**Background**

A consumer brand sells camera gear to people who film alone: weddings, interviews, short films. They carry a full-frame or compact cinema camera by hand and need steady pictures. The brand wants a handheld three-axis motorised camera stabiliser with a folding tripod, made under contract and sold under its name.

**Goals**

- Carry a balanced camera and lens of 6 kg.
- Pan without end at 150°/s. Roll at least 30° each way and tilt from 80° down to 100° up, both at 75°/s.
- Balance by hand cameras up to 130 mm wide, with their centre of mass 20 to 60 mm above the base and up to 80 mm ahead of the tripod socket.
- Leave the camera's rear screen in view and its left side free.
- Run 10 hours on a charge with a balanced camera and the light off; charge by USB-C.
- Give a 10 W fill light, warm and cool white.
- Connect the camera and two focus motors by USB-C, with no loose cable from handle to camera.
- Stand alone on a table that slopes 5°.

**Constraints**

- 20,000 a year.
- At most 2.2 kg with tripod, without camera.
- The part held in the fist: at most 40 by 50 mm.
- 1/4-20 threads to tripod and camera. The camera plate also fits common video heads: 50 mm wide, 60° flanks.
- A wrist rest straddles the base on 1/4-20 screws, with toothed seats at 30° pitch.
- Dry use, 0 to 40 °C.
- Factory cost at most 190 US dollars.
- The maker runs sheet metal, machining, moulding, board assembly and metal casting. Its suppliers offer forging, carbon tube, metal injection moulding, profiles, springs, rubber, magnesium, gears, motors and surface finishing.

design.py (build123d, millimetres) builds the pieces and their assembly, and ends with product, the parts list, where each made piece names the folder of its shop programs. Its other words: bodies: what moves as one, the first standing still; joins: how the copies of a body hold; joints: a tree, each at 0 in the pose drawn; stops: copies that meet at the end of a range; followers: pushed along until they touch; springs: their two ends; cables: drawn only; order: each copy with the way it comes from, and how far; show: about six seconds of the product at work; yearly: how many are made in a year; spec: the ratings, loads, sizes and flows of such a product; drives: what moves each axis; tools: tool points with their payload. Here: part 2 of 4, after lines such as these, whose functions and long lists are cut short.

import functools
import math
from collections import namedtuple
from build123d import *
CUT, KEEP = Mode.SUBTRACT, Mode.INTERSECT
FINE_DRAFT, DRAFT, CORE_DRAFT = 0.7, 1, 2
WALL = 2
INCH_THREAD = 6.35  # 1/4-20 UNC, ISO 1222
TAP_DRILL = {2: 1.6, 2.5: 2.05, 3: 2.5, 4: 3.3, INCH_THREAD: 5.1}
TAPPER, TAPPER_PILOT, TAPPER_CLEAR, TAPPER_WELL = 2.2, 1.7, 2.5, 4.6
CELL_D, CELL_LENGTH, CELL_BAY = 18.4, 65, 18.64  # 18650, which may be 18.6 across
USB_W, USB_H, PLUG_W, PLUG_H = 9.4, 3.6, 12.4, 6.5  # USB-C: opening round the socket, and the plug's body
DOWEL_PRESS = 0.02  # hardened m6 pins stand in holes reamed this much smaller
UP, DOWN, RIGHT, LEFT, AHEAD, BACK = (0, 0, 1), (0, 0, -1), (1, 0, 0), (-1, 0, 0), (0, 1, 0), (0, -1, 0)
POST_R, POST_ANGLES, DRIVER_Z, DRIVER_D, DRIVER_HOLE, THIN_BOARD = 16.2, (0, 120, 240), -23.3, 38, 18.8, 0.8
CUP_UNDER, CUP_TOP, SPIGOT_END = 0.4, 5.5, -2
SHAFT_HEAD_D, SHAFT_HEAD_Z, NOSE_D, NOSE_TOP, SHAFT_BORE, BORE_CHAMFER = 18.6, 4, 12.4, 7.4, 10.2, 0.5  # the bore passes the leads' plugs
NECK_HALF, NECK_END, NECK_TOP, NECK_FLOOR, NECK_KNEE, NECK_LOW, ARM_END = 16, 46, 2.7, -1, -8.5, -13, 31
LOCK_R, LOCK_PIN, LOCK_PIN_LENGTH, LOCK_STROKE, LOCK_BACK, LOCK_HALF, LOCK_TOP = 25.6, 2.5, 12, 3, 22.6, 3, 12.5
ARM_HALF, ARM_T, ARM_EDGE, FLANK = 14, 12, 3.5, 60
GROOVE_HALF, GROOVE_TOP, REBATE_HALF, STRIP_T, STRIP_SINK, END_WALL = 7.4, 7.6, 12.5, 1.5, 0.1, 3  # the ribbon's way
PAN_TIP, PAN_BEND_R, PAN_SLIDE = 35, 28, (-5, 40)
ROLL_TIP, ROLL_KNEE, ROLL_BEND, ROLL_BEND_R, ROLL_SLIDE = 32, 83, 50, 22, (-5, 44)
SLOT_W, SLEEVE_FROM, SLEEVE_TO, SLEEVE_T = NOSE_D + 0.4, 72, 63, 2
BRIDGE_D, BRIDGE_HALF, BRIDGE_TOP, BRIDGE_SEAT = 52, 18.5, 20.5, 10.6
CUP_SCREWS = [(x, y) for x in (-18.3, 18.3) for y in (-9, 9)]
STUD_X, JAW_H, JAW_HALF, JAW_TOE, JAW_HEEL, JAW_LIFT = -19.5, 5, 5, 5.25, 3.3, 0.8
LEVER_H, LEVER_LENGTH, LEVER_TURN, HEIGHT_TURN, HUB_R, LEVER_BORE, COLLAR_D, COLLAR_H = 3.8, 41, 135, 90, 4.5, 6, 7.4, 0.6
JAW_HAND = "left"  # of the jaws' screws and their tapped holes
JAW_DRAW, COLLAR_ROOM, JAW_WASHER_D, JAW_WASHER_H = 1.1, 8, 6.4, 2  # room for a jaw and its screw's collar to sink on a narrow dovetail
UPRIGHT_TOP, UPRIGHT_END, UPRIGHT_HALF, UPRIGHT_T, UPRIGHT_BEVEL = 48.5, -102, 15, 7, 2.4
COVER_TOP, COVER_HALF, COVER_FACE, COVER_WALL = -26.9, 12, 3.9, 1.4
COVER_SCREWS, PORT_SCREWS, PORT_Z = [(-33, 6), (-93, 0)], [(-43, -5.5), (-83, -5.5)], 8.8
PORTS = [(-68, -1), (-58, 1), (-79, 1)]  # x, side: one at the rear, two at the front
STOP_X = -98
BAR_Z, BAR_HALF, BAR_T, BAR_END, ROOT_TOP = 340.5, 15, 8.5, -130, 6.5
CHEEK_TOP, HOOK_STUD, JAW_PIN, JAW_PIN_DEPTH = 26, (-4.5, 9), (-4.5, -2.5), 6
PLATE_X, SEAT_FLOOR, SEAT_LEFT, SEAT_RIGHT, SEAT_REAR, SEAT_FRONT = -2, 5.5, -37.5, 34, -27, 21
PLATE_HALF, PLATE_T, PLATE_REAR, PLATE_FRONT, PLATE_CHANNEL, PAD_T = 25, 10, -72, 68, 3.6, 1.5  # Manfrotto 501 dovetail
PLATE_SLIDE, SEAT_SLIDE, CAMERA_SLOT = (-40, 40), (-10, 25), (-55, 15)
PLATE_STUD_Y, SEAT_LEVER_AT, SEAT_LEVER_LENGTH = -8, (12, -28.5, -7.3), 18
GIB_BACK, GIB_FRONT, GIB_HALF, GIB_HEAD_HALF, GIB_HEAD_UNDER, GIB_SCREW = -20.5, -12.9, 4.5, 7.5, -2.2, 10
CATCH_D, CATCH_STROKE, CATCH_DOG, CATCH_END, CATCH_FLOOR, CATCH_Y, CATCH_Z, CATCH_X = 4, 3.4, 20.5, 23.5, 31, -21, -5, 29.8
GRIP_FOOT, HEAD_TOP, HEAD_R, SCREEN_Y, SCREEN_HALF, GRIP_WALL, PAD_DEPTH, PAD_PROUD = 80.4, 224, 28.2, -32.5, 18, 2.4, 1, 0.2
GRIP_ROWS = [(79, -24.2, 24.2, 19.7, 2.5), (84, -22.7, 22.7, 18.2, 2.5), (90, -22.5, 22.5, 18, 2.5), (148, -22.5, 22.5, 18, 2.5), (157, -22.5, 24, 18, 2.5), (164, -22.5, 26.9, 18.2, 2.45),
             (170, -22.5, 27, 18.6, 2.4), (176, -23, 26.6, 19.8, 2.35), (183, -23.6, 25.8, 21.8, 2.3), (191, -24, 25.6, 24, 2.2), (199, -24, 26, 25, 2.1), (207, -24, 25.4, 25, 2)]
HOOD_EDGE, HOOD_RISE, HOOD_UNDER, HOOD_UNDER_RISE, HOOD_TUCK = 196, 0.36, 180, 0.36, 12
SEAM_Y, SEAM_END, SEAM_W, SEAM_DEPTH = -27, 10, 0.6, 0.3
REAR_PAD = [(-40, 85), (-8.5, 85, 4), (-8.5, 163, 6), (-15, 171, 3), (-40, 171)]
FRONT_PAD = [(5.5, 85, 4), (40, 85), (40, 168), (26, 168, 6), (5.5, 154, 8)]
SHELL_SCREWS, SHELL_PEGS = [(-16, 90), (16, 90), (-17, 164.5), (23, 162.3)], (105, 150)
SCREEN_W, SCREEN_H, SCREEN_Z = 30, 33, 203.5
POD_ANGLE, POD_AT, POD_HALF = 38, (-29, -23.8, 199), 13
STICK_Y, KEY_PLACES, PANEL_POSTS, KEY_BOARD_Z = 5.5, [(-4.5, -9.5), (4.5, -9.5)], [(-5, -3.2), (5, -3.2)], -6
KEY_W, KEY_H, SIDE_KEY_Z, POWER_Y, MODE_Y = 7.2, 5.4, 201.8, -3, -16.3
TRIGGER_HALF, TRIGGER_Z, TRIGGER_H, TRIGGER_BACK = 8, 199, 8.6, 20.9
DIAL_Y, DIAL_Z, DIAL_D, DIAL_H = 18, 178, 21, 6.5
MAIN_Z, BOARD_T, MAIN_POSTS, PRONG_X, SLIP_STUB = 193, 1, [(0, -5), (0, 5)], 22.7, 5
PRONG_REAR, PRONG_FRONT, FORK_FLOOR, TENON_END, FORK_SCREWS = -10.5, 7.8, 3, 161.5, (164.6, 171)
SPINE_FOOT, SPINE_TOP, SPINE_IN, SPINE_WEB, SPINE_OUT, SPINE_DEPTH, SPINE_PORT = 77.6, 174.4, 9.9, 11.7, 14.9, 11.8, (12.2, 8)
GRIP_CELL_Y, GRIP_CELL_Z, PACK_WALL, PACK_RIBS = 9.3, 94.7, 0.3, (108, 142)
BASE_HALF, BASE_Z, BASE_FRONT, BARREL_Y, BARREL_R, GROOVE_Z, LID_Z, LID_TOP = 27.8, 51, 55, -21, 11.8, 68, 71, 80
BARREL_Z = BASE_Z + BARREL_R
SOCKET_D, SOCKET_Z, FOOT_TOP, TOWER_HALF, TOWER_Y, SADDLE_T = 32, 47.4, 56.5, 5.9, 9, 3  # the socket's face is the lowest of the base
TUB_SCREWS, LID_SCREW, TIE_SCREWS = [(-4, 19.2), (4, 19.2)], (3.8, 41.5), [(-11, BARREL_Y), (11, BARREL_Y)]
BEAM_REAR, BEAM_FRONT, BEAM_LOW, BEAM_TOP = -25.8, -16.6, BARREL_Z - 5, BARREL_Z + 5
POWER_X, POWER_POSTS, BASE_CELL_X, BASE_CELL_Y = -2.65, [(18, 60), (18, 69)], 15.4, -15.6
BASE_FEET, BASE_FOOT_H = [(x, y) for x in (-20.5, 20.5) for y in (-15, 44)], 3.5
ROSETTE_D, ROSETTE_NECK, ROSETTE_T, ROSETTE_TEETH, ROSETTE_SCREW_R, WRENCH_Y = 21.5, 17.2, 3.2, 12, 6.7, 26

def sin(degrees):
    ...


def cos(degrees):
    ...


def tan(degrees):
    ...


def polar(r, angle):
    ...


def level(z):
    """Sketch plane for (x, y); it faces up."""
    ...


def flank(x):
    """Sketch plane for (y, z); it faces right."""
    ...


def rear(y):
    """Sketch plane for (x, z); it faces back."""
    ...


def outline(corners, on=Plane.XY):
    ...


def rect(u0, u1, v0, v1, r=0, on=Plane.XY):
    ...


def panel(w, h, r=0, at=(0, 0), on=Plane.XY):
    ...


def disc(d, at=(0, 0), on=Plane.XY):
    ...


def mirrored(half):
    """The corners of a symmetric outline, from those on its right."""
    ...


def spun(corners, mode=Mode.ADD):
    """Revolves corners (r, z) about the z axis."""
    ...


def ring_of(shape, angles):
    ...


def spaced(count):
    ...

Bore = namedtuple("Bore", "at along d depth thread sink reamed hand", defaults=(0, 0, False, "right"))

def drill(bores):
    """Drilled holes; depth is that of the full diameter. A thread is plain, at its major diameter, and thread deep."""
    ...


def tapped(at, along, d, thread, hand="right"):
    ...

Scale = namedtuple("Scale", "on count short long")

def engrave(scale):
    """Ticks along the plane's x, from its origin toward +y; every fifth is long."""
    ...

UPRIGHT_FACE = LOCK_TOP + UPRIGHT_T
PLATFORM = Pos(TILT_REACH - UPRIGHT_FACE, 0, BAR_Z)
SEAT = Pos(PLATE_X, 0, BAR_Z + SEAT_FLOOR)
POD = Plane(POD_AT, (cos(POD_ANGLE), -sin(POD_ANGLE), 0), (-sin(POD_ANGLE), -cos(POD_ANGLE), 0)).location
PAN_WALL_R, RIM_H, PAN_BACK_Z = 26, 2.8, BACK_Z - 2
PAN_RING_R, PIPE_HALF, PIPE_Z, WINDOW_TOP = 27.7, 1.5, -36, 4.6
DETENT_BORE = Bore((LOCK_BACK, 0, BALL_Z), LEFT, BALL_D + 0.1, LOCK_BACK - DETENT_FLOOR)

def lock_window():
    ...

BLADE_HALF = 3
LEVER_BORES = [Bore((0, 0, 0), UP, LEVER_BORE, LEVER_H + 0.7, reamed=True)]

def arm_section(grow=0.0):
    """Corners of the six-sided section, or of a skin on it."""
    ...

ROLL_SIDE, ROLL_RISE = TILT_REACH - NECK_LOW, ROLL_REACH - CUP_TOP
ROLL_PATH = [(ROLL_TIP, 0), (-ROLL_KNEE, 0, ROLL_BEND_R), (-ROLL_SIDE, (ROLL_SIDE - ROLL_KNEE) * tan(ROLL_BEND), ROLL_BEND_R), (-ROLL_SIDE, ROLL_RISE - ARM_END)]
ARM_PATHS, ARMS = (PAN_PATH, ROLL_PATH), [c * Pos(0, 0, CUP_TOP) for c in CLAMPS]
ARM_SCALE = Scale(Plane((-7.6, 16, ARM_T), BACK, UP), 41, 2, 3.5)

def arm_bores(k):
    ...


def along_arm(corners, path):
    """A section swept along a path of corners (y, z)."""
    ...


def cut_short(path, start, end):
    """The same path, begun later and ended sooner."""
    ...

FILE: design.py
def arm_groove(path):
    section = mirrored([(REBATE_HALF + 0.1, -1), (REBATE_HALF, STRIP_T + STRIP_SINK), (GROOVE_HALF, STRIP_T + STRIP_SINK), (GROOVE_HALF - 0.6, GROOVE_TOP, 0.6)])
    with BuildPart() as groove:
        add(along_arm(section, cut_short(path, END_WALL, 0)))
        extrude(outline([(path[0][0], 9), (path[0][0] - END_WALL - 0.5, 9), (path[0][0] - END_WALL, -1), (path[0][0], -1)], flank(-15)), 30, mode=CUT)
    return groove.part


def arm(k, machined):
    """A dovetail bar, grooved on its wide face for the ribbon; its cover closes it to a box."""
    path = ARM_PATHS[k]
    with BuildPart() as bar:
        add(along_arm(arm_section(), path))
        extrude(outline([(path[0][0], 0), (path[0][0] - 0.2, ARM_EDGE), (path[0][0] - 1.5, ARM_T), (path[0][0], ARM_T)], flank(-20)), 40, mode=CUT)
        add(arm_groove(path), mode=CUT)
        if machined:
            drill(arm_bores(k))
            engrave(ARM_SCALE)
    return bar.part


def make_pan_arm(machined=True):
    return arm(0, machined)


def make_roll_arm(machined=True):
    return arm(1, machined)


def nose_slot(slide):
    """The shaft's nose stands in it and ends the slide."""
    return [(x * SLOT_W / 2, y, NOSE_D / 2) for x, y in ((-1, -slide[1] - NOSE_D / 2), (1, -slide[1] - NOSE_D / 2), (1, -slide[0] + NOSE_D / 2), (-1, -slide[0] + NOSE_D / 2))]


STRIP_HALF = REBATE_HALF - 0.15
STRIP_PATHS = [cut_short(path, END_WALL + 0.2, NECK_END - ARM_END - 2) for path in ARM_PATHS]
ARM_SLIDES = (PAN_SLIDE, ROLL_SLIDE)


def wire_cover(k):
    """An aluminium strip, bonded on both ledges of the arm's rebate with structural epoxy, so that the arm bears torsion."""
    with BuildPart() as strip:
        add(along_arm(mirrored([(STRIP_HALF, STRIP_SINK), (STRIP_HALF, STRIP_T + STRIP_SINK)]), STRIP_PATHS[k]))
        extrude(outline(nose_slot(ARM_SLIDES[k])), STRIP_T + 0.2, mode=CUT)
    return strip.part


def make_pan_wire_cover():
    return wire_cover(0)


def make_roll_wire_cover():
    return wire_cover(1)


SLEEVE_PATH = [(-SLEEVE_FROM, 0), *ROLL_PATH[1:3], (-ROLL_SIDE, ROLL_RISE - SLEEVE_TO)]
SLEEVE_LIP = 9


def sleeve_section(grow):
    """The arm's section, grown, up to the sleeve's lips."""
    *side, (crown, top, _) = arm_section(grow)[:3]
    return mirrored([*side, (crown + (top - SLEEVE_LIP) / tan(FLANK), SLEEVE_LIP)])


def make_arm_sleeve():
    with BuildPart() as sleeve:
        add(along_arm([*sleeve_section(SLEEVE_T)[3:], *sleeve_section(SLEEVE_T)[:3], *sleeve_section(0.02)[2::-1], *sleeve_section(0.02)[:2:-1]], SLEEVE_PATH))
    return sleeve.part


# ---------------------------------------------------------------- cradle

HUB_BORES = [*(Bore((x, y, CUP_TOP), UP, 2.7, 7.4) for x, y in CUP_SCREWS), DETENT_BORE]


def hub_well():
    return Solid.extrude_taper(rect(-13.5, 13.5, -11, 11, 4, level(CUP_TOP)), Vector(0, 0, LOCK_TOP - CUP_TOP), CORE_DRAFT)


def make_tilt_hub(machined=True):
    """Stands between rotor and upright; it holds the lock and leads the ribbon down into the cover."""
    with BuildPart() as hub:
        height = LOCK_TOP - CUP_TOP
        extrude(disc(BRIDGE_D, on=level(CUP_TOP)), height, taper=CORE_DRAFT)
        extrude(rect(COVER_TOP + 0.1, -15, -COVER_HALF, COVER_HALF, 1, level(CUP_TOP)), height, taper=CORE_DRAFT)
        add(hub_well(), mode=CUT)
        for y0, y1 in ((13.3, 21), (-21, -13.3)):
            extrude(rect(-11, 11, y0, y1, 3, level(CUP_TOP)), height - 2, taper=CORE_DRAFT, mode=CUT)
        extrude(-rect(-30, -10, -4.5, 4.5, on=level(LOCK_TOP)), 4, taper=CORE_DRAFT, mode=CUT)
        add(lock_window(), mode=CUT)
        if machined:
            drill(HUB_BORES)
    return hub.part


UPRIGHT_SECTION = mirrored([(UPRIGHT_HALF - UPRIGHT_BEVEL, LOCK_TOP, 0.4), (UPRIGHT_HALF, LOCK_TOP + UPRIGHT_BEVEL, 1.7), (UPRIGHT_HALF, UPRIGHT_FACE, 1.7)])
UPRIGHT_BORES = [
    *(Bore((x, y, UPRIGHT_FACE), DOWN, 2.7, 7.5, sink=5.6) for x, y in CUP_SCREWS),
    *(Bore((x, y, UPRIGHT_FACE), DOWN, TAPPER_CLEAR, 7.5) for x, y in COVER_SCREWS),
    tapped((STOP_X, -6, UPRIGHT_FACE), DOWN, 2.5, 8),
]
UPRIGHT_WELL, UPRIGHT_CORNER = 3, 5
UPRIGHT_SCALE = Scale(Plane((-16, -UPRIGHT_HALF, UPRIGHT_FACE - 1.7), LEFT, BACK), 41, 1.2, 2.2)


def make_upright():
    with BuildPart() as upright:
        extrude(outline(UPRIGHT_SECTION, flank(UPRIGHT_END)), UPRIGHT_TOP - UPRIGHT_END)
        extrude(rect(UPRIGHT_END, UPRIGHT_TOP, -UPRIGHT_HALF - 0.1, UPRIGHT_HALF + 0.1, UPRIGHT_CORNER, level(LOCK_TOP)), UPRIGHT_T, mode=KEEP)
        extrude([-disc(TAPPER_WELL, at, level(UPRIGHT_FACE)) for at in COVER_SCREWS], UPRIGHT_WELL, mode=CUT)
        drill(UPRIGHT_BORES)
        engrave(UPRIGHT_SCALE)
    return upright.part


USB_Z, USB_MOUTH, BEZEL_RIM, BEZEL_T = PORT_Z - 1.65, 11.65, 1.1, 1.4  # a socket's mouth lies 0.35 behind its bezel's face; a plug leaves 0.45


def bezel_outline(play=0.0):
    """Fills a notch of the cover's wall, from its face nearly to the upright."""
    half = USB_W / 2 + BEZEL_RIM + play
    return mirrored([(half, COVER_FACE - 4 * play), (half + 0.15, LOCK_TOP - 0.15 + 5 * play)])


def usb_notch(x, side):
    return Solid.extrude(outline(bezel_outline(0.03), rear(side * (COVER_HALF + 0.5))).moved(Pos(x, 0, 0)), (0, -side * (COVER_WALL + 0.7), 0))


def bezel_relief():
    """Clears the corners of the socket's shell, behind the face."""
    return Solid.extrude(panel(USB_W, USB_H, 0.4, (0, USB_Z)), (0, 0, BEZEL_T - 0.3))


def make_port_bezel():
    """The rim round a USB-C socket; the board goes into the cover first."""
    with BuildPart() as bezel:
        extrude(outline(bezel_outline()), BEZEL_T)
        extrude(panel(USB_W, USB_H, 1.6, (0, USB_Z)), BEZEL_T, mode=CUT)
        add(bezel_relief(), mode=CUT)
    return bezel.part


def cover_body(inset):
    with BuildPart() as body:
        plan = [(COVER_TOP - inset, -COVER_HALF + inset, 0.6), (COVER_TOP - inset, COVER_HALF - inset, 0.6), (UPRIGHT_END + inset, COVER_HALF - inset, 3.6 - inset), (UPRIGHT_END + inset, -COVER_HALF + inset, 3.6 - inset)]
        extrude(-outline(plan, level(LOCK_TOP)), LOCK_TOP - COVER_FACE - inset, taper=DRAFT)
        extrude(outline([(-70, 0), (-70, COVER_FACE + inset), (-84, COVER_FACE + inset, 60), (-104, COVER_FACE + 2.6 + inset), (-104, 0)], rear(15)), 30, mode=CUT)
    return body.part


def ribbon_notch():
    return Solid.extrude_taper(-rect(COVER_TOP - 2, COVER_TOP + 0.2, -3, 3, on=level(LOCK_TOP)), Vector(0, 0, -3), CORE_DRAFT)


def make_upright_cover():
    """Covers the port board; ribbed at its foot."""
    with BuildPart() as cover:
        add(cover_body(0))
        fillet([e for e in cover.edges() if e.center().Z < COVER_FACE + 2.5 and e.bounding_box().max.Z < COVER_FACE + 2.6], 0.5)
        add(cover_body(COVER_WALL), mode=CUT)
        for y in range(-7, 8, 3):
            extrude(outline([(-87, COVER_FACE), (-100, COVER_FACE + 2.5), (-100, COVER_FACE)], rear(y + 0.2 + 1)), 1.4, mode=CUT)
        extrude(-rect(UPRIGHT_END - 4, UPRIGHT_END + 0.5, -5.5, 0.5, 1, level(LOCK_TOP)), 3, taper=CORE_DRAFT)
        for places, top, boss, hole in ((COVER_SCREWS, LOCK_TOP, 4.7, TAPPER_PILOT), (PORT_SCREWS, PORT_Z, 5.6, 3)):
            for x, y in places:
                floor = COVER_FACE + COVER_WALL + max(-84 - x, 0) * 0.13
                extrude(disc(boss, (x, y), level(floor - 0.5)), top - floor + 0.5, taper=DRAFT)
                extrude(-disc(hole + 0.05, (x, y), level(top)), top - floor + 0.3, taper=0.6, mode=CUT)
        add([ribbon_notch(), *(usb_notch(*port) for port in PORTS)], mode=CUT)
    return cover.part


PORT_BOARD = (-87, -38, -10.3, 10.3)


def make_port_board():
    with BuildPart() as board:
        x0, x1, y0, y1 = PORT_BOARD
        extrude(rect(x0, x1, y0, y1, 1), BOARD_T)
        extrude([disc(2.4, (x, -y)) for x, y in PORT_SCREWS], BOARD_T, mode=CUT)
    return board.part


# The platform's origin lies on the upright's face, level with the top of its bar.
BAR_LAND, ROOT_REAR, ROOT_FRONT, HOOK_TIP, CHEEK_TIP = JAW_LIFT, -20.5, 12.2, UPRIGHT_T + 0.6, UPRIGHT_T - 0.3
_bevel = UPRIGHT_T - UPRIGHT_BEVEL
HOOK_WALL = -UPRIGHT_HALF - 0.8  # the hook bears on the upright's face and bevel only
JAW_LAND = [(-17, ROOT_FRONT + 5), (-17, ROOT_FRONT, 2.55), (2, ROOT_FRONT)]
HOOK = [(0, ROOT_FRONT + 1), (0, HOOK_WALL, 2.55), (_bevel + 0.07 + HOOK_WALL + UPRIGHT_HALF, HOOK_WALL, 2.55), (HOOK_TIP + 2, -UPRIGHT_HALF - 0.07 + HOOK_TIP + 2 - _bevel)]
DOG_X, DOG_Y = PLATE_X + CATCH_X - PLATFORM.position.X, SEAT_REAR + CATCH_DOG
BAR_STOP = (DOG_X + SEAT_SLIDE[0] - 2, DOG_Y)
BAR_WEB, GROOVE_DEPTH = 5.5, 3
PLATFORM_BORES = [tapped((HOOK_STUD[0], ROOT_FRONT, HOOK_STUD[1]), BACK, 4, 8.5), tapped((*BAR_STOP, -BAR_WEB), UP, 2, 3.4),
                  Bore((JAW_PIN[0], ROOT_FRONT, JAW_PIN[1]), BACK, LOCK_PIN - DOWEL_PRESS, JAW_PIN_DEPTH + 1, reamed=True)]


def dog_groove():
    return Solid.extrude_taper(-rect(BAR_END - 3, DOG_X + SEAT_SLIDE[1] + 1.05, DOG_Y - 1.6, DOG_Y + CATCH_STROKE + 1.6, 1), Vector(0, 0, -GROOVE_DEPTH), 3)


def make_platform(machined=True):
    """Hooks on the upright with a tall cheek, which passes the tilt hub, and reaches under the camera as a dovetail bar."""
    with BuildPart() as platform:
        bar = mirrored([(BAR_HALF - 0.05, 0), (BAR_HALF, -BAR_LAND), (BAR_HALF - (BAR_T - BAR_LAND) / tan(FLANK), -BAR_T)])
        extrude(outline(bar, flank(BAR_END)), -BAR_END - 16)
        extrude(outline([(BAR_END - 1, 1), (BAR_END - 1, -10), (BAR_END + 1.5, -10), (BAR_END, -BAR_LAND), (BAR_END + 0.1, 1)], rear(20)), 40, mode=CUT)
        stock = ROOT_FRONT + 0.7
        root = [(-32, -14), (-14, ROOT_REAR, 10), (HOOK_TIP, ROOT_REAR, 2), (HOOK_TIP, -12.1), (CHEEK_TIP, -12.1), (_bevel - 0.7, -14.2), (0.8, -14.2), (0.8, stock + 0.2), (-14, stock + 0.2), (-16, 14), (-32, 14)]
        with BuildPart():
            extrude(outline(root, level(-BAR_LAND)), ROOT_TOP + BAR_LAND, taper=DRAFT)
            extrude(-outline([*root[:-4], (0.8, ROOT_FRONT), (-15, ROOT_FRONT), *root[-2:]], level(-BAR_LAND)), BAR_T - BAR_LAND, taper=DRAFT)
            extrude(outline([(-33, -0.5), (-15, ROOT_TOP), (-15, 10), (-33, 10)], rear(20)), 40, mode=CUT)
        hook = [(-10, ROOT_REAR + 0.2, 1), (CHEEK_TIP + 0.1, ROOT_REAR + 0.2, 2), (CHEEK_TIP + 0.1, -12.4), (_bevel - 0.6, -14.4), (0.6, -14.4), (0.6, stock), (-14, stock)]
        extrude(outline([*hook, (-14, 8.8, 1), (-3.4, 8.8, 1), (-3.4, -16.4, 1), (-10, -16.4, 1)], level(ROOT_TOP - 3)), CHEEK_TOP - ROOT_TOP + 3, taper=DRAFT)
        extrude(rect(-8.4, -2, 1, 10, 1.5, level(ROOT_TOP - 3)), HOOK_STUD[1] + 7 - ROOT_TOP, taper=CORE_DRAFT)
        for x0, x1 in ((BAR_END + 5, -95), (-92, -65), (-62, -35)):
            extrude(rect(x0, x1, -8.8, 8.8, 1.2, level(-BAR_T)), BAR_T - BAR_WEB, taper=3, mode=CUT)
        extrude(rect(-28, -19, -11.5, 10.5, 1.5, level(-BAR_T)), BAR_T - 1.5, taper=CORE_DRAFT, mode=CUT)
        extrude(rect(-16.5, -8, -15.5, 9, 1.5, level(-BAR_T)), BAR_T + ROOT_TOP - 3, taper=CORE_DRAFT, mode=CUT)
        extrude(rect(-10, -3, -15.5, -1, 1.5, level(-BAR_T)), BAR_T + ROOT_TOP - 3, taper=CORE_DRAFT, mode=CUT)
        add(dog_groove(), mode=CUT)
        if machined:
            extrude(outline([*JAW_LAND, (2, JAW_LAND[0][1])], level(-BAR_LAND)), CHEEK_TOP + BAR_LAND, mode=CUT)
            extrude(outline([*HOOK, (HOOK_TIP + 2, HOOK[0][1])], level(-BAR_T)), CHEEK_TOP + BAR_T, mode=CUT)
            drill(PLATFORM_BORES)
    return platform.part


HOOK_JAW_TOP, HOOK_JAW_BACK, HOOK_JAW_HALF, HOOK_JAW_TOE = 30, 19, 17, UPRIGHT_HALF - (CHEEK_TIP - 0.5 - _bevel)
HOOK_JAW_UNDER = [(-13, ROOT_FRONT), (-11, ROOT_FRONT), (-10.8, ROOT_FRONT + 0.6), (-0.4, ROOT_FRONT + 0.6), (-0.2, UPRIGHT_HALF + 0.3), (_bevel - 0.3, UPRIGHT_HALF + 0.3),
                  (CHEEK_TIP - 0.5, HOOK_JAW_TOE), (CHEEK_TIP, HOOK_JAW_TOE)]
JAW_PIN_AT = (JAW_PIN[0], HOOK_STUD[1] - JAW_PIN[1])


def make_hook_jaw():
    """Rocks on its heel, guided by a pin, and draws the upright's front bevel home; a lug ends the lever's throw. z runs along the screw."""
    with BuildPart() as jaw:
        x, seat = HOOK_STUD[0], HOOK_JAW_TOP + COLLAR_H
        extrude(outline([*HOOK_JAW_UNDER, (CHEEK_TIP - 0.2, HOOK_JAW_BACK, 2), (-12.8, HOOK_JAW_BACK, 2)], rear(20)), 40)
        extrude(rect(-14, 9, -HOOK_JAW_HALF, HOOK_JAW_HALF, on=level(ROOT_FRONT)), 8, taper=DRAFT, mode=KEEP)
        extrude(-rect(-10.2, -1.6, -HOOK_JAW_HALF + 2.4, -8.4, 1, level(HOOK_JAW_BACK)), 3.6, taper=3, mode=CUT)
        extrude(disc(9.4, (x, 0), level(HOOK_JAW_BACK)), HOOK_JAW_TOP - HOOK_JAW_BACK, taper=CORE_DRAFT)
        lug = rect(x - 6.6, x - 3.8, -BLADE_HALF - 3, -BLADE_HALF, 0.5, level(seat))
        extrude(lug, LEVER_H - 0.6, taper=DRAFT)
        extrude(-lug, seat - HOOK_JAW_BACK + 1, taper=-DRAFT)
        extrude(rect(x - 5.4, x - 1, -5, -1, 0.5, level(HOOK_JAW_BACK)), HOOK_JAW_TOP - HOOK_JAW_BACK - 0.5, taper=DRAFT)
        extrude(disc(4.9, (x, 0), level(ROOT_FRONT)), HOOK_JAW_TOP - ROOT_FRONT, taper=DRAFT, mode=CUT)
        extrude(disc(LOCK_PIN + 0.45, JAW_PIN_AT, level(ROOT_FRONT)), HOOK_JAW_BACK - ROOT_FRONT, taper=DRAFT, mode=CUT)
    return jaw.part


# The seat's origin lies under the middle of the camera plate.
PLATE_STUD_X, SEAT_UNDER = -PLATE_HALF - JAW_TOE, -11.1
COLLAR_FLOOR = JAW_LIFT + JAW_H - JAW_DRAW
HEEL_WALL_TOP = COLLAR_FLOOR + COLLAR_H
_lip = lambda z: PLATE_HALF + 0.05 - (z - JAW_LIFT) / tan(FLANK)
SEAT_SECTION = [(SEAT_LEFT, SEAT_UNDER, 1.5), (SEAT_RIGHT, SEAT_UNDER, 1.5), (SEAT_RIGHT, 9.5, 1.5), (24.6, 9.5, 0.5), (24.6, 5.8, 0.4), (_lip(5.8), 5.8, 0.4), (_lip(0), 0, 0.4),
                (PLATE_STUD_X - JAW_HEEL - 0.05, 0, 0.4), (PLATE_STUD_X - JAW_HEEL - 0.05, HEEL_WALL_TOP, 0.5), (SEAT_LEFT, HEEL_WALL_TOP, 1)]
BAR_CORNER, CHANNEL_REAR = BAR_HALF + 0.05 + BAR_LAND / tan(FLANK), -BAR_HALF - 0.3
GIB_X, _, GIB_Z = SEAT_LEVER_AT
GIB_POCKETS = [((GIB_X - half - 0.2, GIB_X + half + 0.2, GIB_BACK - 1.6, GIB_FRONT + 1.6, 1.6), floor) for half, floor in ((GIB_HEAD_HALF, GIB_HEAD_UNDER), (GIB_HALF, SEAT_UNDER))]
CATCHES = [SEAT * Plane((SEAT_LEFT, CATCH_Y, CATCH_Z), UP, RIGHT).location, SEAT * Plane((CATCH_X, SEAT_REAR, 0), DOWN, AHEAD).location]
SEAT_BORES = [
    tapped((PLATE_STUD_X, PLATE_STUD_Y, 0), DOWN, 4, 12.5, JAW_HAND), tapped((GIB_X, SEAT_REAR, GIB_Z), AHEAD, 4, 6.5),
    Bore((SEAT_LEFT, CATCH_Y, CATCH_Z), RIGHT, CATCH_D, CATCH_FLOOR), Bore((CATCH_X, SEAT_REAR, 0), AHEAD, CATCH_D, CATCH_FLOOR),
]
DOG_SLOT = 2.2
DOG_SLOTS = [panel(CATCH_STROKE + 2, DOG_SLOT, 1, (SEAT_LEFT + CATCH_DOG + CATCH_STROKE / 2, CATCH_Y)), panel(DOG_SLOT, CATCH_STROKE + 2, 1, (CATCH_X, DOG_Y + CATCH_STROKE / 2))]


def make_seat():
    """Slides across on the platform's bar and takes the camera plate lengthwise."""
    with BuildPart() as seat:
        extrude(outline(SEAT_SECTION, rear(SEAT_FRONT)), SEAT_FRONT - SEAT_REAR)
        depth = -SEAT_FLOOR - SEAT_UNDER
        extrude(outline([(CHANNEL_REAR, SEAT_UNDER), (BAR_CORNER - depth / tan(FLANK), SEAT_UNDER), (BAR_CORNER, -SEAT_FLOOR), (CHANNEL_REAR, -SEAT_FLOOR)], flank(-40)), 80, mode=CUT)
        for pocket, floor in GIB_POCKETS:
            extrude(rect(*pocket), floor, mode=CUT)
        extrude(disc(COLLAR_ROOM, (PLATE_STUD_X, PLATE_STUD_Y), level(COLLAR_FLOOR)), JAW_DRAW, mode=CUT)
        extrude(DOG_SLOTS[0], CATCH_Z, mode=CUT)
        extrude(DOG_SLOTS[1], -SEAT_FLOOR, mode=CUT)
        drill(SEAT_BORES)
    return seat.part


GIB_SOCKET = SEAT_LEVER_AT[1] + GIB_SCREW


def make_seat_gib():
    """Hangs by its head in the seat."""
    with BuildPart() as gib:
        tee = mirrored([(GIB_HALF, SEAT_UNDER + 0.2, 0.5), (GIB_HALF, GIB_HEAD_UNDER), (GIB_HEAD_HALF, GIB_HEAD_UNDER, 0.4), (GIB_HEAD_HALF, -0.2, 0.4)])
        extrude(-outline(tee, rear(GIB_BACK)), GIB_FRONT - GIB_BACK, taper=FINE_DRAFT)
        on_flank = lambda y: (y, -SEAT_FLOOR - BAR_LAND - (y + BAR_HALF) * tan(FLANK))
        extrude(outline([on_flank(CHANNEL_REAR), (CHANNEL_REAR, 0.2 - SEAT_FLOOR), (-10, 0.3 - SEAT_FLOOR), on_flank(-10)], flank(-10)), 20, mode=CUT)
        extrude(-disc(4.5, (0, GIB_Z), rear(GIB_BACK)), GIB_SOCKET - GIB_BACK, taper=CORE_DRAFT, mode=CUT)
    return gib.part


SEAT_LEVER_R = 5.2


def make_seat_lever(machined=True):
    with BuildPart() as lever:
        extrude(disc(2 * SEAT_LEVER_R), LEVER_H, taper=CORE_DRAFT)
        extrude(rect(-3.4, 3.4, -SEAT_LEVER_LENGTH + 2, 0), 3, taper=CORE_DRAFT)
        extrude(rect(-3.7, 3.7, -SEAT_LEVER_LENGTH, -SEAT_LEVER_LENGTH + 8, 1), 6.5, taper=4)
        if machined:
            drill(LEVER_BORES)
    return lever.part


CATCH_ROD = [(2.35, -CATCH_STROKE - 9), (2.75, -CATCH_STROKE - 8.6), (2.75, -CATCH_STROKE), (CATCH_D / 2 - 0.06, -CATCH_STROKE), (CATCH_D / 2 - 0.06, CATCH_END - 0.3), (CATCH_D / 2 - 0.3, CATCH_END)]
CATCH_BORES = [Bore((CATCH_D / 2, 0, CATCH_DOG), LEFT, 2 - DOWEL_PRESS, CATCH_D + 0.8, reamed=True)]


def make_catch_button():
    """Pressed, it moves its dog out of line with the end stops, so that the slide comes off."""
    with BuildPart() as button:
        spun([(0, CATCH_ROD[0][1]), *CATCH_ROD, (0, CATCH_END)])
        drill(CATCH_BORES)
    return button.part


PAD_X, PAD_W = 14.5, 13
STOP_RIB, DOG_WAY, STOP_LAND, STOP_RAMP, PLATE_MIDDLE = 15.4, 19.5, 2.5, 30, (PLATE_REAR + PLATE_FRONT) / 2
PLATE_SECTION = mirrored([(5.5, PLATE_CHANNEL + 2.9, 0.5), (5.5, PLATE_CHANNEL, 0.5), (STOP_RIB, PLATE_CHANNEL, 0.5), (STOP_RIB, 0, 0.4), (PLATE_HALF, 0, 0.4), (PLATE_HALF, JAW_LIFT, 0.4), (PLATE_HALF - 5.4 / tan(FLANK), JAW_LIFT + 5.4, 0.4),
                          (24, JAW_LIFT + 5.4, 0.4), (24, PLATE_T, 0.6), (PAD_X + PAD_W / 2 + 0.1, PLATE_T), (PAD_X + PAD_W / 2 + 0.1, PLATE_T - 0.5), (PAD_X - PAD_W / 2 - 0.1, PLATE_T - 0.5), (PAD_X - PAD_W / 2 - 0.1, PLATE_T)])
PLATE_BORES = [tapped((0, CAMERA_SLOT[1], PLATE_T), DOWN, INCH_THREAD, 6.1)]
PLATE_SCALE = Scale(Plane((24, PLATE_REAR + 8, 7), AHEAD, RIGHT), 61, 1.3, 2.2)
PLATE_CORNER, CAMERA_SLOT_W = 5, 5
CAMERA_HEAD, CAMERA_NECK = 2.8, 3.8  # of the camera screw; its neck is longer than the plate is thick at the slot


def dog_ways():
    """Walls of the ways for the catch's dog. Between them stand two stops, square inside and ramped outside, so that the plate clicks in; the other side has them for a plate turned round."""
    rear_stop, front_stop, ramp = CATCH_Y - PLATE_SLIDE[1] - 1, CATCH_Y - PLATE_SLIDE[0] + 1, (DOG_WAY - STOP_RIB + 2) / tan(STOP_RAMP)
    inner, lead = 2 - STOP_RIB, 2 / tan(STOP_RAMP) - STOP_LAND
    left = [[(-DOG_WAY, PLATE_FRONT + 2), (-DOG_WAY, front_stop - lead + ramp, 3), (inner, front_stop - lead)],
            [(inner, front_stop), (-DOG_WAY, front_stop, 1.6), (-DOG_WAY, rear_stop, 1.6), (inner, rear_stop)],
            [(inner, rear_stop + lead), (-DOG_WAY, rear_stop + lead - ramp, 3), (-DOG_WAY, PLATE_REAR - 2)]]
    return [*left, *([(-x, 2 * PLATE_MIDDLE - y, *r) for x, y, *r in wall] for wall in left)]


def make_camera_plate():
    with BuildPart() as plate:
        extrude(outline(PLATE_SECTION, rear(PLATE_FRONT)), PLATE_FRONT - PLATE_REAR)
        extrude(rect(-PLATE_HALF - 0.1, PLATE_HALF + 0.1, PLATE_REAR, PLATE_FRONT, PLATE_CORNER), PLATE_T, mode=KEEP)
        extrude(rect(-CAMERA_SLOT_W / 2, CAMERA_SLOT_W / 2, CAMERA_SLOT[0], CAMERA_SLOT[1] + CAMERA_SLOT_W / 2, CAMERA_SLOT_W / 2), PLATE_T, mode=CUT)
        for wall in dog_ways():
            middle = math.copysign(STOP_RIB - 3, wall[0][0])
            extrude(outline([*wall, (middle, wall[-1][1]), (middle, wall[0][1])]), PLATE_CHANNEL, mode=CUT)
        drill(PLATE_BORES)
        engrave(PLATE_SCALE)
    return plate.part


PLATE_PAD = [(x * PAD_W / 2, y * 64, 4) for x, y in ((-1, -1), (1, -1), (1, 1), (-1, 1))]


def make_plate_pad():
    with BuildPart() as pad:
        extrude(outline(PLATE_PAD), PAD_T)
    return pad.part


def make_camera_screw():
    """Parked in the tapped end of its slot; turned on through, its neck slides along the slot."""
    with BuildPart() as screw:
        spun([(0, -CAMERA_HEAD), (5.2, -CAMERA_HEAD), (5.2, 0), (2.3, 0), (2.3, CAMERA_NECK), (INCH_THREAD / 2, CAMERA_NECK), (INCH_THREAD / 2, 8.5), (2.7, 9), (0, 9)])
        extrude(panel(11, 1.6, on=level(-CAMERA_HEAD)), 1.3, mode=CUT)
    return screw.part


# ---------------------------------------------------------------- grip and head; each shell is drawn as a right half


def grip_row(z):
    """The grip's sizes at any height, on curves that do not overshoot the rows."""
    rows = GRIP_ROWS
    k = max(i for i in range(len(rows) - 1) if rows[i][0] <= z + 1e-9)
    rate = lambda i, j: (rows[i + 1][j] - rows[i][j]) / (rows[i + 1][0] - rows[i][0])

    def slope(i, j):
        p, q = rate(max(i - 1, 0), j), rate(min(i, len(rows) - 2), j)
        return 2 * p * q / (p + q) if p * q > 0 else 0

    h = rows[k + 1][0] - rows[k][0]
    t = (z - rows[k][0]) / h
    return [(1 + 2 * t) * (1 - t) ** 2 * rows[k][j] + t * (1 - t) ** 2 * h * slope(k, j) + t * t * (3 - 2 * t) * rows[k + 1][j] + t * t * (t - 1) * h * slope(k + 1, j) for j in range(1, 5)]


@functools.cache
def grip_body(inset=0.0, past=0.0, whole=False):
    """The grip's skin, drawn in by inset: its right half, reaching past the parting, or the whole."""
    sections, count = [], 33
    for k in range(count):
        z = GRIP_ROWS[0][0] + k * (GRIP_ROWS[-1][0] - GRIP_ROWS[0][0]) / (count - 1)
        y0, y1, half, n = grip_row(z)
        y0, y1, half, points = y0 + inset, y1 - inset, half - inset, []
        for a in range(-90, 91, 15):
            r = (cos(a) ** n + abs(sin(a)) ** n) ** (-1 / n) if abs(a) < 90 else 1
            across, along = r * cos(a), r * sin(a)
            points.append(Vector(across * (half + past) - past, along * ((y1 if a > 0 else -y0) - across * half * tan(1.5)), z))
        ways = [Vector(cos(1.5), sin(1.5), 0) * 0.27 * (half + past), Vector(-cos(1.5), sin(1.5), 0) * 0.27 * (half + past)]
        curve = Edge.make_spline(points, ways, parameters=list(range(13)), scale=False)
        sections.append(Wire([curve, curve.mirror(Plane.YZ) if whole else Edge.make_line(points[-1], points[0])]))
    return Solid.make_loft(sections)


SIDE_ANGLE = -19.5  # of the flat that runs from the screen's corner into the round of the head


def hood_wire(inset, z, rise, past):
    """Plan of the head on a plane that rises toward the front."""
    r, y = HEAD_R - inset, SCREEN_Y + inset
    corner_y = y + (SCREEN_HALF - inset * 0.7) * tan(DRAFT)
    corner = Vector((r - corner_y * sin(SIDE_ANGLE)) / cos(SIDE_ANGLE), corner_y)
    tangent, start = Vector(*polar(r, SIDE_ANGLE)), Vector(-past, y - past * tan(DRAFT))
    blend = max(2.2 - inset * 0.4, 1)
    a, b = corner + (start - corner).normalized() * blend, corner + (tangent - corner).normalized() * blend
    lift = lambda p: Vector(p.X, p.Y, z + rise * p.Y)
    turns = [SIDE_ANGLE + (88 - SIDE_ANGLE) * k / 8 for k in range(8)]
    nose = Vector(-past, r / sin(88) + past * tan(2))
    way = lambda t: Vector(-sin(t), cos(t), rise * cos(t)) * r * math.radians((88 - SIDE_ANGLE) / 8)
    return Wire([Edge.make_line(lift(start), lift(a)), Edge.make_bezier(lift(a), lift(corner), lift(b)), Edge.make_line(lift(b), lift(tangent)),
                 Edge.make_spline([*(lift(Vector(*polar(r, t))) for t in turns), lift(nose)], [way(SIDE_ANGLE), way(88)], parameters=list(range(9)), scale=False),
                 Edge.make_line(lift(nose), lift(start))])

def hood_body(inset, past):
    lift = inset * 0.42
    top = [hood_wire(inset, HEAD_TOP - 1.7, 0, past), hood_wire(0.9 + inset, HEAD_TOP + 0.1, 0, past)] if not inset else [hood_wire(inset, HEAD_TOP + 0.1, 0, past)]
    with BuildPart() as hood:
        add(Solid.make_loft([hood_wire(inset + HOOD_TUCK, HOOD_UNDER + lift, HOOD_UNDER_RISE, past), hood_wire(inset, HOOD_EDGE + lift, HOOD_RISE, past), *top], ruled=True))
        extrude(outline([(-2, HEAD_TOP - inset + 2 * tan(0.7)), (40, HEAD_TOP - inset - 40 * tan(0.7)), (40, 230), (-2, 230)], rear(40)), 80, mode=CUT)
    return hood.part


def pod_body(inset):
    """The joystick pod, as it lies on a right half."""
    spot = lambda u, w: (-(p := (POD * Pos(u, 0, w)).position).X, p.Y)
    near, far, root = spot(POD_HALF + 0.7, -inset), spot(-POD_HALF + inset, -inset), spot(-POD_HALF + inset, -19)
    start = -1 if inset else 8
    with BuildPart() as pod:
        extrude(outline([(start, near[1] - 0.3), near, (*far, 2.6 - inset), root, (start, root[1] + 0.6)], level(175)), 50)
        profile = [(-34 + inset, 187.6 + inset * 0.4), (-27 + inset * 0.4, 182.2 + inset, 3), (-8 - inset * 0.4, 182.2 + inset, 4), (2 - inset, 190 + inset * 0.4), (2 - inset, 221 - inset), (-34 + inset, 221 - inset)]
        extrude(outline(profile, flank(-1)), 42, taper=DRAFT, mode=KEEP)
        extrude(outline([(19, 220.8 - inset), (41, 215 - inset), (41, 226), (19, 226)], rear(5)), 45, mode=CUT)
    return pod.part


def side_seam():
    """The fine groove that frames the switches on the head's right side."""
    line = lambda inset: [(SEAM_Y + inset, HEAD_TOP - 3), (SEAM_Y + inset, HOOD_EDGE + HOOD_RISE * SEAM_Y + 2.5 + 1.4 * inset, 3 - inset), (SEAM_END, HOOD_EDGE + HOOD_RISE * SEAM_END + 2.5 + inset)]
    with BuildPart() as seam:
        extrude(outline([*line(0), *line(SEAM_W)[::-1]], flank(15)), 15)
        add(hood_body(SEAM_DEPTH, 0.5), mode=CUT)
    return seam.part


def pad_prism(corners):
    """A pad's outline, drawn sideways with draft."""
    face = Face(outline(corners, flank(24)).outer_wire().offset_2d(0.5))
    return Solid.extrude_taper(-face if face.normal_at().X > 0 else face, Vector(-25, 0, 0), DRAFT)


@functools.cache
def shell_solid(left):
    """All that the outside of a shell encloses."""
    with BuildPart() as solid:
        add(grip_body())
        extrude(outline([(-1, 70), (30, 70), (30, GRIP_FOOT + 30 * tan(0.7)), (-1, GRIP_FOOT - tan(0.7))], rear(40)), 80, mode=CUT)
        for pad in (REAR_PAD, FRONT_PAD):
            add(pad_prism(pad).cut(grip_body(PAD_DEPTH, 0.5)).intersect(Solid.make_box(30, 100, 120, Plane((-0.25, -50, 80)))), mode=CUT)
        add(hood_body(0, 0))
        if left:
            add(pod_body(0))
            extrude([-disc(TAPPER_WELL + 0.5, at, flank(20)) for at in SHELL_SCREWS], 17.5, taper=0.7, mode=CUT)
        else:
            add(side_seam(), mode=CUT)
    return solid.part


@functools.cache
def shell_room(left):
    """All that is hollow in a shell, with its windows."""
    with BuildPart() as room:
        add(grip_body(GRIP_WALL, 1))
        add(hood_body(WALL, 1))
        extrude(outline([(-1, -PAN_WALL_R - 0.13), (PAN_WALL_R + 0.1, -PAN_WALL_R + 0.35, PAN_WALL_R - 0.7), (PAN_WALL_R + 0.1, PAN_WALL_R - 0.35, PAN_WALL_R - 0.7), (-1, PAN_WALL_R + 0.13)], level(HEAD_TOP - 4)), 5)
        extrude(rect(-27.8, -25, HEAD_TOP - 4, HEAD_TOP + 1, on=flank(-1)), PIPE_HALF + 1.2)
        if left:
            add(pod_body(WALL))
            extrude(rect(POD_AT[1] - 6.2, POD_AT[1] + 6.9, POD_AT[2] - 12.9, POD_AT[2] + 12.9, 1, flank(14)), 26, taper=0.6)
        else:
            extrude(panel(KEY_W + 0.4, KEY_H + 0.4, 1.7, (POWER_Y, SIDE_KEY_Z), flank(24)), 5, taper=DRAFT)
            extrude(panel(10.4, 5.2, 1.2, (MODE_Y, SIDE_KEY_Z), flank(18)), 10, taper=DRAFT)
        extrude(outline([(-1, SCREEN_Z - SCREEN_H / 2 - 0.2), (SCREEN_W / 2 + 0.1, SCREEN_Z - SCREEN_H / 2 - 0.02, 2), (SCREEN_W / 2 + 0.1, SCREEN_Z + SCREEN_H / 2 + 0.02, 2), (-1, SCREEN_Z + SCREEN_H / 2 + 0.2)], rear(SCREEN_Y + 3)), 4)
        for half, z, h in ((TRIGGER_HALF + 0.15, TRIGGER_Z, TRIGGER_H), (DIAL_D / 2 + 0.3, DIAL_Z + DIAL_H / 2, DIAL_H + 0.5)):
            extrude(-outline([(-1, z - h / 2 - 0.25), (half, z - h / 2 - 0.1, 1.2), (half, z + h / 2 + 0.1, 1.2), (-1, z + h / 2 + 0.25)], rear(16)), 15)
        for at in SHELL_SCREWS:
            extrude(-disc(8 if left else 5.6, at, flank(18.5)), 18.5, taper=0.7, mode=CUT)
            extrude(disc(TAPPER_CLEAR if left else TAPPER_PILOT, at, flank(-0.5)), 3 if left else 6.5)
        with BuildPart(mode=CUT):  # ribs round the ends of the grip's battery
            extrude([-panel(9, 1.5, at=(s * 19, z), on=flank(14)) for s in (-1, 1) for z in PACK_RIBS], 14, taper=FINE_DRAFT)
            extrude(pack_plan(PACK_R + 0.1), CELL_LENGTH + GRIP_CELL_Z, mode=CUT)
        for z in SHELL_PEGS:
            extrude(-disc(4.4, (0, z), flank(17)), 17 - SPINE_WEB, taper=DRAFT, mode=CUT)
            extrude(-disc(2.95, (0, z), flank(SPINE_WEB)), 1.5, mode=CUT)
    return room.part


def make_right_shell():
    with BuildPart() as shell:
        add(shell_solid(False))
        add(shell_room(False), mode=CUT)
    return shell.part


def make_left_shell():
    with BuildPart() as shell:
        add(shell_solid(True))
        add(shell_room(True), mode=CUT)
        mirror(about=Plane.YZ, mode=Mode.REPLACE)
    return shell.part


def grip_pad(corners):
    with BuildPart() as pad:
        add(grip_body(-PAD_PROUD, whole=True))
        extrude(outline(corners, flank(-25)), 50, mode=KEEP)
        add(grip_body(PAD_DEPTH, whole=True), mode=CUT)
    return pad.part


def make_rear_pad():
    return grip_pad(REAR_PAD)


def make_front_pad():
    return grip_pad(FRONT_PAD)


PANEL_W, PANEL_T, SLIDER_W, STICK_RIM = 22.6, 1.6, 7.4, (5.2, 6.2)


def make_key_panel():
    with BuildPart() as plate:
        extrude(panel(PANEL_W, 29, 3.5), PANEL_T, taper=8)
        extrude(disc(17, (0, STICK_Y), level(PANEL_T)), 0.9, taper=35)
        extrude(-disc(11, (0, STICK_Y), level(PANEL_T + 0.9)), PANEL_T + 0.9, taper=25, mode=CUT)
        extrude([panel(KEY_W + 0.3, KEY_H + 0.3, 1.6, at) for at in KEY_PLACES], PANEL_T, mode=CUT)
        extrude([-disc(4.6, at) for at in PANEL_POSTS], -KEY_BOARD_Z, taper=DRAFT)
        extrude([disc(TAPPER_PILOT, at, level(KEY_BOARD_Z)) for at in PANEL_POSTS], 6.4, mode=CUT)
    return plate.part


KEY_BOARD = (15.4, 24.6)
KEY_FLANGE, KEY_PLAY, KEY_STROKE, PLUNGER_D, PLUNGER_TOP, PLUNGER_WELL = 0.9, 0.3, 0.25, 2.4, 0.6, 0.6
STICK_D, STICK_PIVOT, STICK_TOP, STICK_SWING, KNOB_D, MODE_STROKE = 2.1, -3.5, 4, 15, 1.6, 1.2


def make_key_board():
    with BuildPart() as board:
        extrude(panel(*KEY_BOARD, 1.5), THIN_BOARD)
        extrude([disc(2.4, at) for at in PANEL_POSTS], THIN_BOARD, mode=CUT)
    return board.part


def make_key_cap():
    """Sits on the switch's plunger; its flange keeps it in, with play so that it never presses the switch by itself."""
    with BuildPart() as cap:
        extrude(-panel(KEY_W + 1, KEY_H + 1, 1.8, on=level(-KEY_PLAY)), KEY_FLANGE, taper=CORE_DRAFT)
        extrude(panel(KEY_W, KEY_H, 1.5, on=level(-KEY_PLAY)), 3.5, taper=3)
        chamfer(cap.edges().group_by(Axis.Z)[-1], 0.4)
        extrude(-disc(PLUNGER_D + 0.1, on=level(PLUNGER_TOP)), 3, mode=CUT)
    return cap.part


def make_stick_cap():
    with BuildPart() as cap:
        bore = (STICK_D - 0.3) / 2  # stretched over the stick
        spun([(bore, 1), (2, 1), (2.2, 4.4), STICK_RIM, (5.1, 7.2, 0.4), (3.6, 7.2), (0, 6.7), (0, STICK_TOP), (bore, STICK_TOP)])
    return cap.part


def make_mode_slider():
    with BuildPart() as slider:
        extrude(panel(SLIDER_W, 4.4, 0.8), 2.4, taper=CORE_DRAFT)
        extrude([panel(0.8, 3.4, 0.2, (x, 0), level(2.4)) for x in (-2.6, -1.3, 0, 1.3, 2.6)], 0.4, taper=10)
        extrude(disc(KNOB_D + 0.1), 1.3, mode=CUT)
    return slider.part


def make_trigger():
    """z points forward; its ears lie behind the shells, with 0.3 of play."""
    with BuildPart() as trigger:
        extrude(panel(2 * TRIGGER_HALF, TRIGGER_H, 1.3), 9.3, taper=DRAFT)
        extrude(outline([(-9, -1), (9, -1), (9, 5.7), (0, 9.3, 14), (-9, 5.7)], rear(6)), 12, mode=KEEP)
        extrude(-panel(2 * TRIGGER_HALF + 3, TRIGGER_H, 1.3), 1.2, taper=CORE_DRAFT)
        extrude([panel(4, 5.4, 0.8, (x, 0), level(-1.2)) for x in (-4.2, 4.2)], 5.6, taper=CORE_DRAFT, mode=CUT)
    return trigger.part


def make_dial():
    with BuildPart() as dial:
        spun([(0, 0), (DIAL_D / 2 - 0.7, 0), (DIAL_D / 2 - 0.55, DIAL_H), (8.3, DIAL_H), (8.2, 1.8), (3.2, 1.8), (3.1, DIAL_H), (0, DIAL_H)])
        extrude(ring_of(-rect(DIAL_D / 2 - 1.2, DIAL_D / 2, -0.5, 0.5, on=level(DIAL_H)), spaced(32)), DIAL_H, taper=0.7)
        extrude(dial_flat(3.05, 1.8), DIAL_H, mode=CUT)
    return dial.part


def dial_flat(d, z):
    return disc(d, on=level(z)) & rect(-3, d / 2 - 0.6, -3, 3, on=level(z))


MAIN_BOARD = mirrored([(14.5, -18, 1.5), (14.5, 14, 3), (6.5, 21.6, 2)])
MAIN_SOCKETS = {"pan": (-9, -6), "slip ring": (9, -6), "screen": (-8, -14.4), "mode": (11, -14.2), "power": (10.6, 11.2),  # on top; none opens against a prong of the fork
                "supply": (8.5, -14.6), "charger": (10, -8.5), "keys": (-8.2, -14.4)}  # underneath


def make_main_board():
    with BuildPart() as board:
        extrude(outline(MAIN_BOARD), BOARD_T)
        extrude([disc(SLIP_STUB + 0.1), *(disc(2.2, at) for at in MAIN_POSTS)], BOARD_T, mode=CUT)
    return board.part


SLIP_LENGTH, SLIP_SOCKET = 22, (8, 3, 8)


def make_slip_ring_case():
    """Turns with the pan shaft; the pan arm's ribbon plugs into the socket on its top."""
    with BuildPart() as case:
        extrude(disc(SHAFT_BORE - 0.1), SLIP_LENGTH)
        extrude(panel(*SLIP_SOCKET[:2], on=level(SLIP_LENGTH)), SLIP_SOCKET[2])
    return case.part


def make_screen():
    with BuildPart() as screen:
        extrude(panel(SCREEN_W, SCREEN_H, 2), 1.9)
        extrude(-panel(SCREEN_W + 1.2, SCREEN_H - 3, 1), 1)
        extrude(panel(22, 22, 1, (0, -1), level(1.8)), 0.1, mode=CUT)
    return screen.part


def make_block(w, d, h):
    with BuildPart() as block:
        extrude(panel(w, d), h)
    return block.part


def make_rod(d, length):
    with BuildPart() as rod:
        extrude(disc(d), length)
    return rod.part


def make_switch(w, d, h, stem=PLUNGER_D, stroke=0):
    """The case of a switch, with the well in which its plunger or knob moves."""
    with BuildPart() as case:
        add(make_block(w, d, h))
        extrude(-panel(stem + 0.1 + 2 * stroke, stem + 0.1, stem / 2, on=level(h)), PLUNGER_WELL, mode=CUT)
    return case.part


def make_plunger(case_top, top=PLUNGER_TOP, d=PLUNGER_D):
    with BuildPart() as plunger:
        foot = case_top - PLUNGER_WELL + KEY_STROKE
        extrude(disc(d, on=level(foot)), top - foot)
    return plunger.part


def make_joystick():
    with BuildPart() as case:
        extrude(panel(10.4, 10.4, on=level(KEY_BOARD_Z - STICK_PIVOT)), 5)
        Sphere(1.65, mode=CUT)
        spun([(0, 0), (1.2, 0), (2.3, 3), (0, 3)], CUT)
    return case.part


def make_joystick_lever():
    with BuildPart() as lever:
        Sphere(1.6)
        extrude(disc(STICK_D), STICK_TOP - STICK_PIVOT)
    return lever.part


def make_dial_shaft():
    with BuildPart() as shaft:
        extrude(dial_flat(3, 1.8), MAIN_Z - 4.5 - DIAL_Z - 1.8)
    return shaft.part


def spine_section():
    """One of two rails that flank the grip's battery: two screw ports, and a channel for the supply leads between them."""
    (x, y), channel = SPINE_PORT, 4.6
    half = [(SPINE_WEB, channel, 0.5), (SPINE_OUT, channel, 0.6), (SPINE_OUT - 0.3, y + 0.6, 6), (13.3, SPINE_DEPTH, 0.8), (SPINE_IN, SPINE_DEPTH, 0.8)]
    return outline([*half, *((u, -v, r) for u, v, r in reversed(half))]).cut(*(disc(TAP_DRILL[3], (x, s * y)) for s in (-1, 1))).face()


SPINE_BORES = [
    *(tapped((SPINE_PORT[0], s * SPINE_PORT[1], SPINE_FOOT), UP, 3, 11) for s in (-1, 1)),
    *(Bore((SPINE_WEB, 0, z), LEFT, d, 2.3) for d, places in ((3, SHELL_PEGS), (3.2, FORK_SCREWS)) for z in places),
]


def make_spine():
    with BuildPart() as spine:
        extrude(spine_section().moved(Pos(0, 0, SPINE_FOOT)), SPINE_TOP - SPINE_FOOT)
        drill(SPINE_BORES)
    return spine.part


PACK_R, PACK_ROOF = CELL_BAY / 2 + PACK_WALL, CELL_LENGTH + 0.4


def pack_plan(r):
    return panel(2 * r, 2 * (GRIP_CELL_Y + r), r, on=level(-0.4))


def make_pack_sleeve():
    """Shrunk over the grip's two cells and their link, with fish paper under it."""
    with BuildPart() as sleeve:
        extrude(pack_plan(PACK_R), PACK_ROOF + PACK_WALL + 0.4)
        extrude(pack_plan(PACK_R - PACK_WALL), PACK_ROOF + 0.4, mode=CUT)
    return sleeve.part


SHIELD_LENGTH, SHIELD_HALF_ANGLE, SHIELD_RISE, PAPER_T = 28, 72, 48, 0.3


def make_cell_shield():
    """Fish paper between a cell in the base and the screws of the rosette and the saddle."""
    with BuildPart() as shield:
        extrude(disc(CELL_D + 0.04 + 2 * PAPER_T), SHIELD_LENGTH)
        extrude(disc(CELL_D + 0.04), SHIELD_LENGTH, mode=CUT)
        extrude(outline([(0, 0), *(polar(CELL_D, k * SHIELD_HALF_ANGLE) for k in (-1, 0, 1))]), SHIELD_LENGTH, mode=KEEP)
    return shield.part


def make_cell_patch(width, length, thickness):
    """A thin part that is taped along a cell's side, at +x of its axis."""
    with BuildPart() as patch:
        extrude(rect(CELL_D / 2 - 1, CELL_D / 2 + thickness, -width / 2, width / 2), length)
        extrude(disc(CELL_D + 0.04), length, mode=CUT)
    return patch.part


# ---------------------------------------------------------------- base

BASE_REAR, BASE_FLOOR = BARREL_Y - BARREL_R, BASE_Z + WALL
BASE_SPLIT = [(-60, BARREL_Z), (BARREL_Y + 11.5, BARREL_Z), (BARREL_Y + 14.5, LID_Z), (70, LID_Z)]
BASE_USB_Z, TIE_SEAT = 61.3, BEAM_LOW - WALL


def base_plan(inset, z):
    return outline(mirrored([(BASE_HALF - inset, BASE_REAR - 2), (BASE_HALF - inset, BASE_FRONT - 3 - inset * 0.85, 5 - inset), (13, BASE_FRONT - inset, 40)]), level(z))


def tub_body(inset):
    with BuildPart() as body:
        extrude(-base_plan(inset, GROOVE_Z), GROOVE_Z - BASE_Z - inset, taper=FINE_DRAFT)
        extrude(base_plan(inset or 0.9, GROOVE_Z), LID_Z - GROOVE_Z + bool(inset), taper=-FINE_DRAFT if inset else FINE_DRAFT)
        extrude(outline([(BASE_REAR + inset - 0.2, 80), (BASE_REAR + inset + 0.2, BASE_Z + inset, BARREL_R - inset), (60, BASE_Z + inset), (60, 80)], flank(-40)), 80, mode=KEEP)
        bevel = 3 - inset * 0.6
        extrude(outline(mirrored([(BASE_HALF - inset - bevel, BASE_Z + inset), (BASE_HALF - inset + 3, BASE_Z + inset + bevel + 3), (40, 80)]), rear(60)), 110, mode=KEEP)
    return body.part


def rosette_notch():
    return Solid.make_cylinder(ROSETTE_NECK / 2 + 0.15, 80, Plane((-40, BARREL_Y, BARREL_Z), z_dir=RIGHT))


def charge_mouth():
    return panel(PLUG_H + 0.3, PLUG_W + 0.3, 2, (0, BASE_USB_Z), rear(BASE_FRONT))


def charge_opening():
    return Solid.extrude_taper(charge_mouth(), Vector(0, -2.6, 0), 3)


def release_button():
    return Solid.extrude_taper(panel(14, 8.4, 4.1, (2, 58.4), flank(BASE_HALF - 1)), Vector(2.2, 0, 0), 12)


def board_rib(side, play, z):
    """Plan of a rib that steadies the power board's free end, beside its socket."""
    face = POWER_X + BOARD_T / 2 + side * (BOARD_T / 2 + play)
    return rect(*sorted((face, face + side * 1.2)), BASE_FRONT - 6.8, BASE_FRONT - 3.4, on=level(z))


def make_base_tub():
    with BuildPart() as tub:
        add(tub_body(0))
        add(release_button())
        add(tub_body(WALL), mode=CUT)
        extrude(outline([*BASE_SPLIT, (70, 90), (-60, 90)], flank(-40)), 80, mode=CUT)
        add(rosette_notch(), mode=CUT)
        extrude([-panel(8.4, 11, 4.1, at, level(BASE_Z)) for at in BASE_FEET], BASE_FOOT_H, taper=12)
        extrude([-panel(4.6, 7.2, 2.2, at, level(BASE_FLOOR)) for at in BASE_FEET], BASE_FOOT_H + 0.2, taper=10, mode=CUT)
        for at in TIE_SCREWS:
            extrude(disc(7.8, at, level(BASE_FLOOR - 0.4)), BEAM_LOW - BASE_FLOOR + 0.4, taper=DRAFT)
            extrude(disc(TAPPER_WELL + 0.3, at, level(BASE_Z)), TIE_SEAT - BASE_Z, taper=DRAFT, mode=CUT)
            extrude(disc(TAPPER_CLEAR, at, level(TIE_SEAT)), WALL, mode=CUT)
        for y, inner in ((-8.6, 14.4), (35, 9.4)):  # saddles for the cells
            for s in (-1, 1):
                extrude(rect(*sorted((s * inner, s * 21.4)), y - 0.65, y + 0.65, on=level(BASE_FLOOR)), 3.6, taper=DRAFT)
                extrude(disc(CELL_D + 0.04, (s * BASE_CELL_X, BARREL_Z), rear(y + 1)), 2, mode=CUT)
        extrude([board_rib(side, 0.02, BASE_FLOOR) for side in (-1, 1)], 3, taper=FINE_DRAFT)
        for s in (-1, 1):  # two ribs and a peg keep the wrench from sliding
            extrude(-panel(12, 1.3, 0.5, (-13, WRENCH_Y + s * (WRENCH_HALF + 0.8)), level(BASE_Z)), WRENCH_T + 0.2, taper=3)
        extrude(-disc(WRENCH_EYE[0] - 0.3, (WRENCH_EYE[1][0], WRENCH_Y), level(BASE_Z)), WRENCH_T, taper=5)
        extrude(disc(2.2, (WRENCH_EYE[1][0], WRENCH_Y), level(BASE_Z)), WALL, taper=-3, mode=CUT)
        extrude(disc(8.6, (0, WRENCH_Y), level(BASE_FLOOR)), 1.3, taper=CORE_DRAFT)
        extrude(disc(6.05, (0, WRENCH_Y), level(BASE_Z)), 2, mode=CUT)
        extrude([disc(SOCKET_D + 0.2, on=level(BASE_Z)), *(disc(2.3, at, level(BASE_Z)) for at in TUB_SCREWS), disc(TAPPER_CLEAR, LID_SCREW, level(BASE_Z))], WALL, mode=CUT)
        add(charge_opening(), mode=CUT)
    return tub.part


def lid_body(inset):
    top = BARREL_Z + BARREL_R - inset
    with BuildPart() as body:
        extrude(base_plan(inset, BARREL_Z), top - BARREL_Z, taper=DRAFT)
        extrude(outline([(BASE_REAR + inset - 0.1, 56), (BASE_REAR + inset + 0.2, top, BARREL_R - inset), (60, top), (60, 56)], flank(-40)), 80, mode=KEEP)
        bevel = 1.8 - inset * 0.6
        extrude(outline(mirrored([(40, 56), (BASE_HALF - inset + 3, top - bevel - 3), (BASE_HALF - inset - bevel, top)]), rear(60)), 110, mode=KEEP)
        skirt = lambda grow: mirrored([(25.4 + grow, -27.2 - grow, 10 + grow), (25.4 + grow, BASE_FRONT - 4.6 + grow, 4 + grow), (12, BASE_FRONT - 2 + grow, 30)])
        crown = mirrored([(20.4 - inset * 0.5, -25.2 + inset * 0.9, 15 - inset), (20.4 - inset * 0.5, 24, 9), (6, 27 - inset * 0.2, 12)])
        loft([outline(skirt(0.1 - inset), level(top - 3.2)), outline(skirt(-inset), level(top)), outline(crown, level(LID_TOP - inset))], ruled=True)
    return body.part
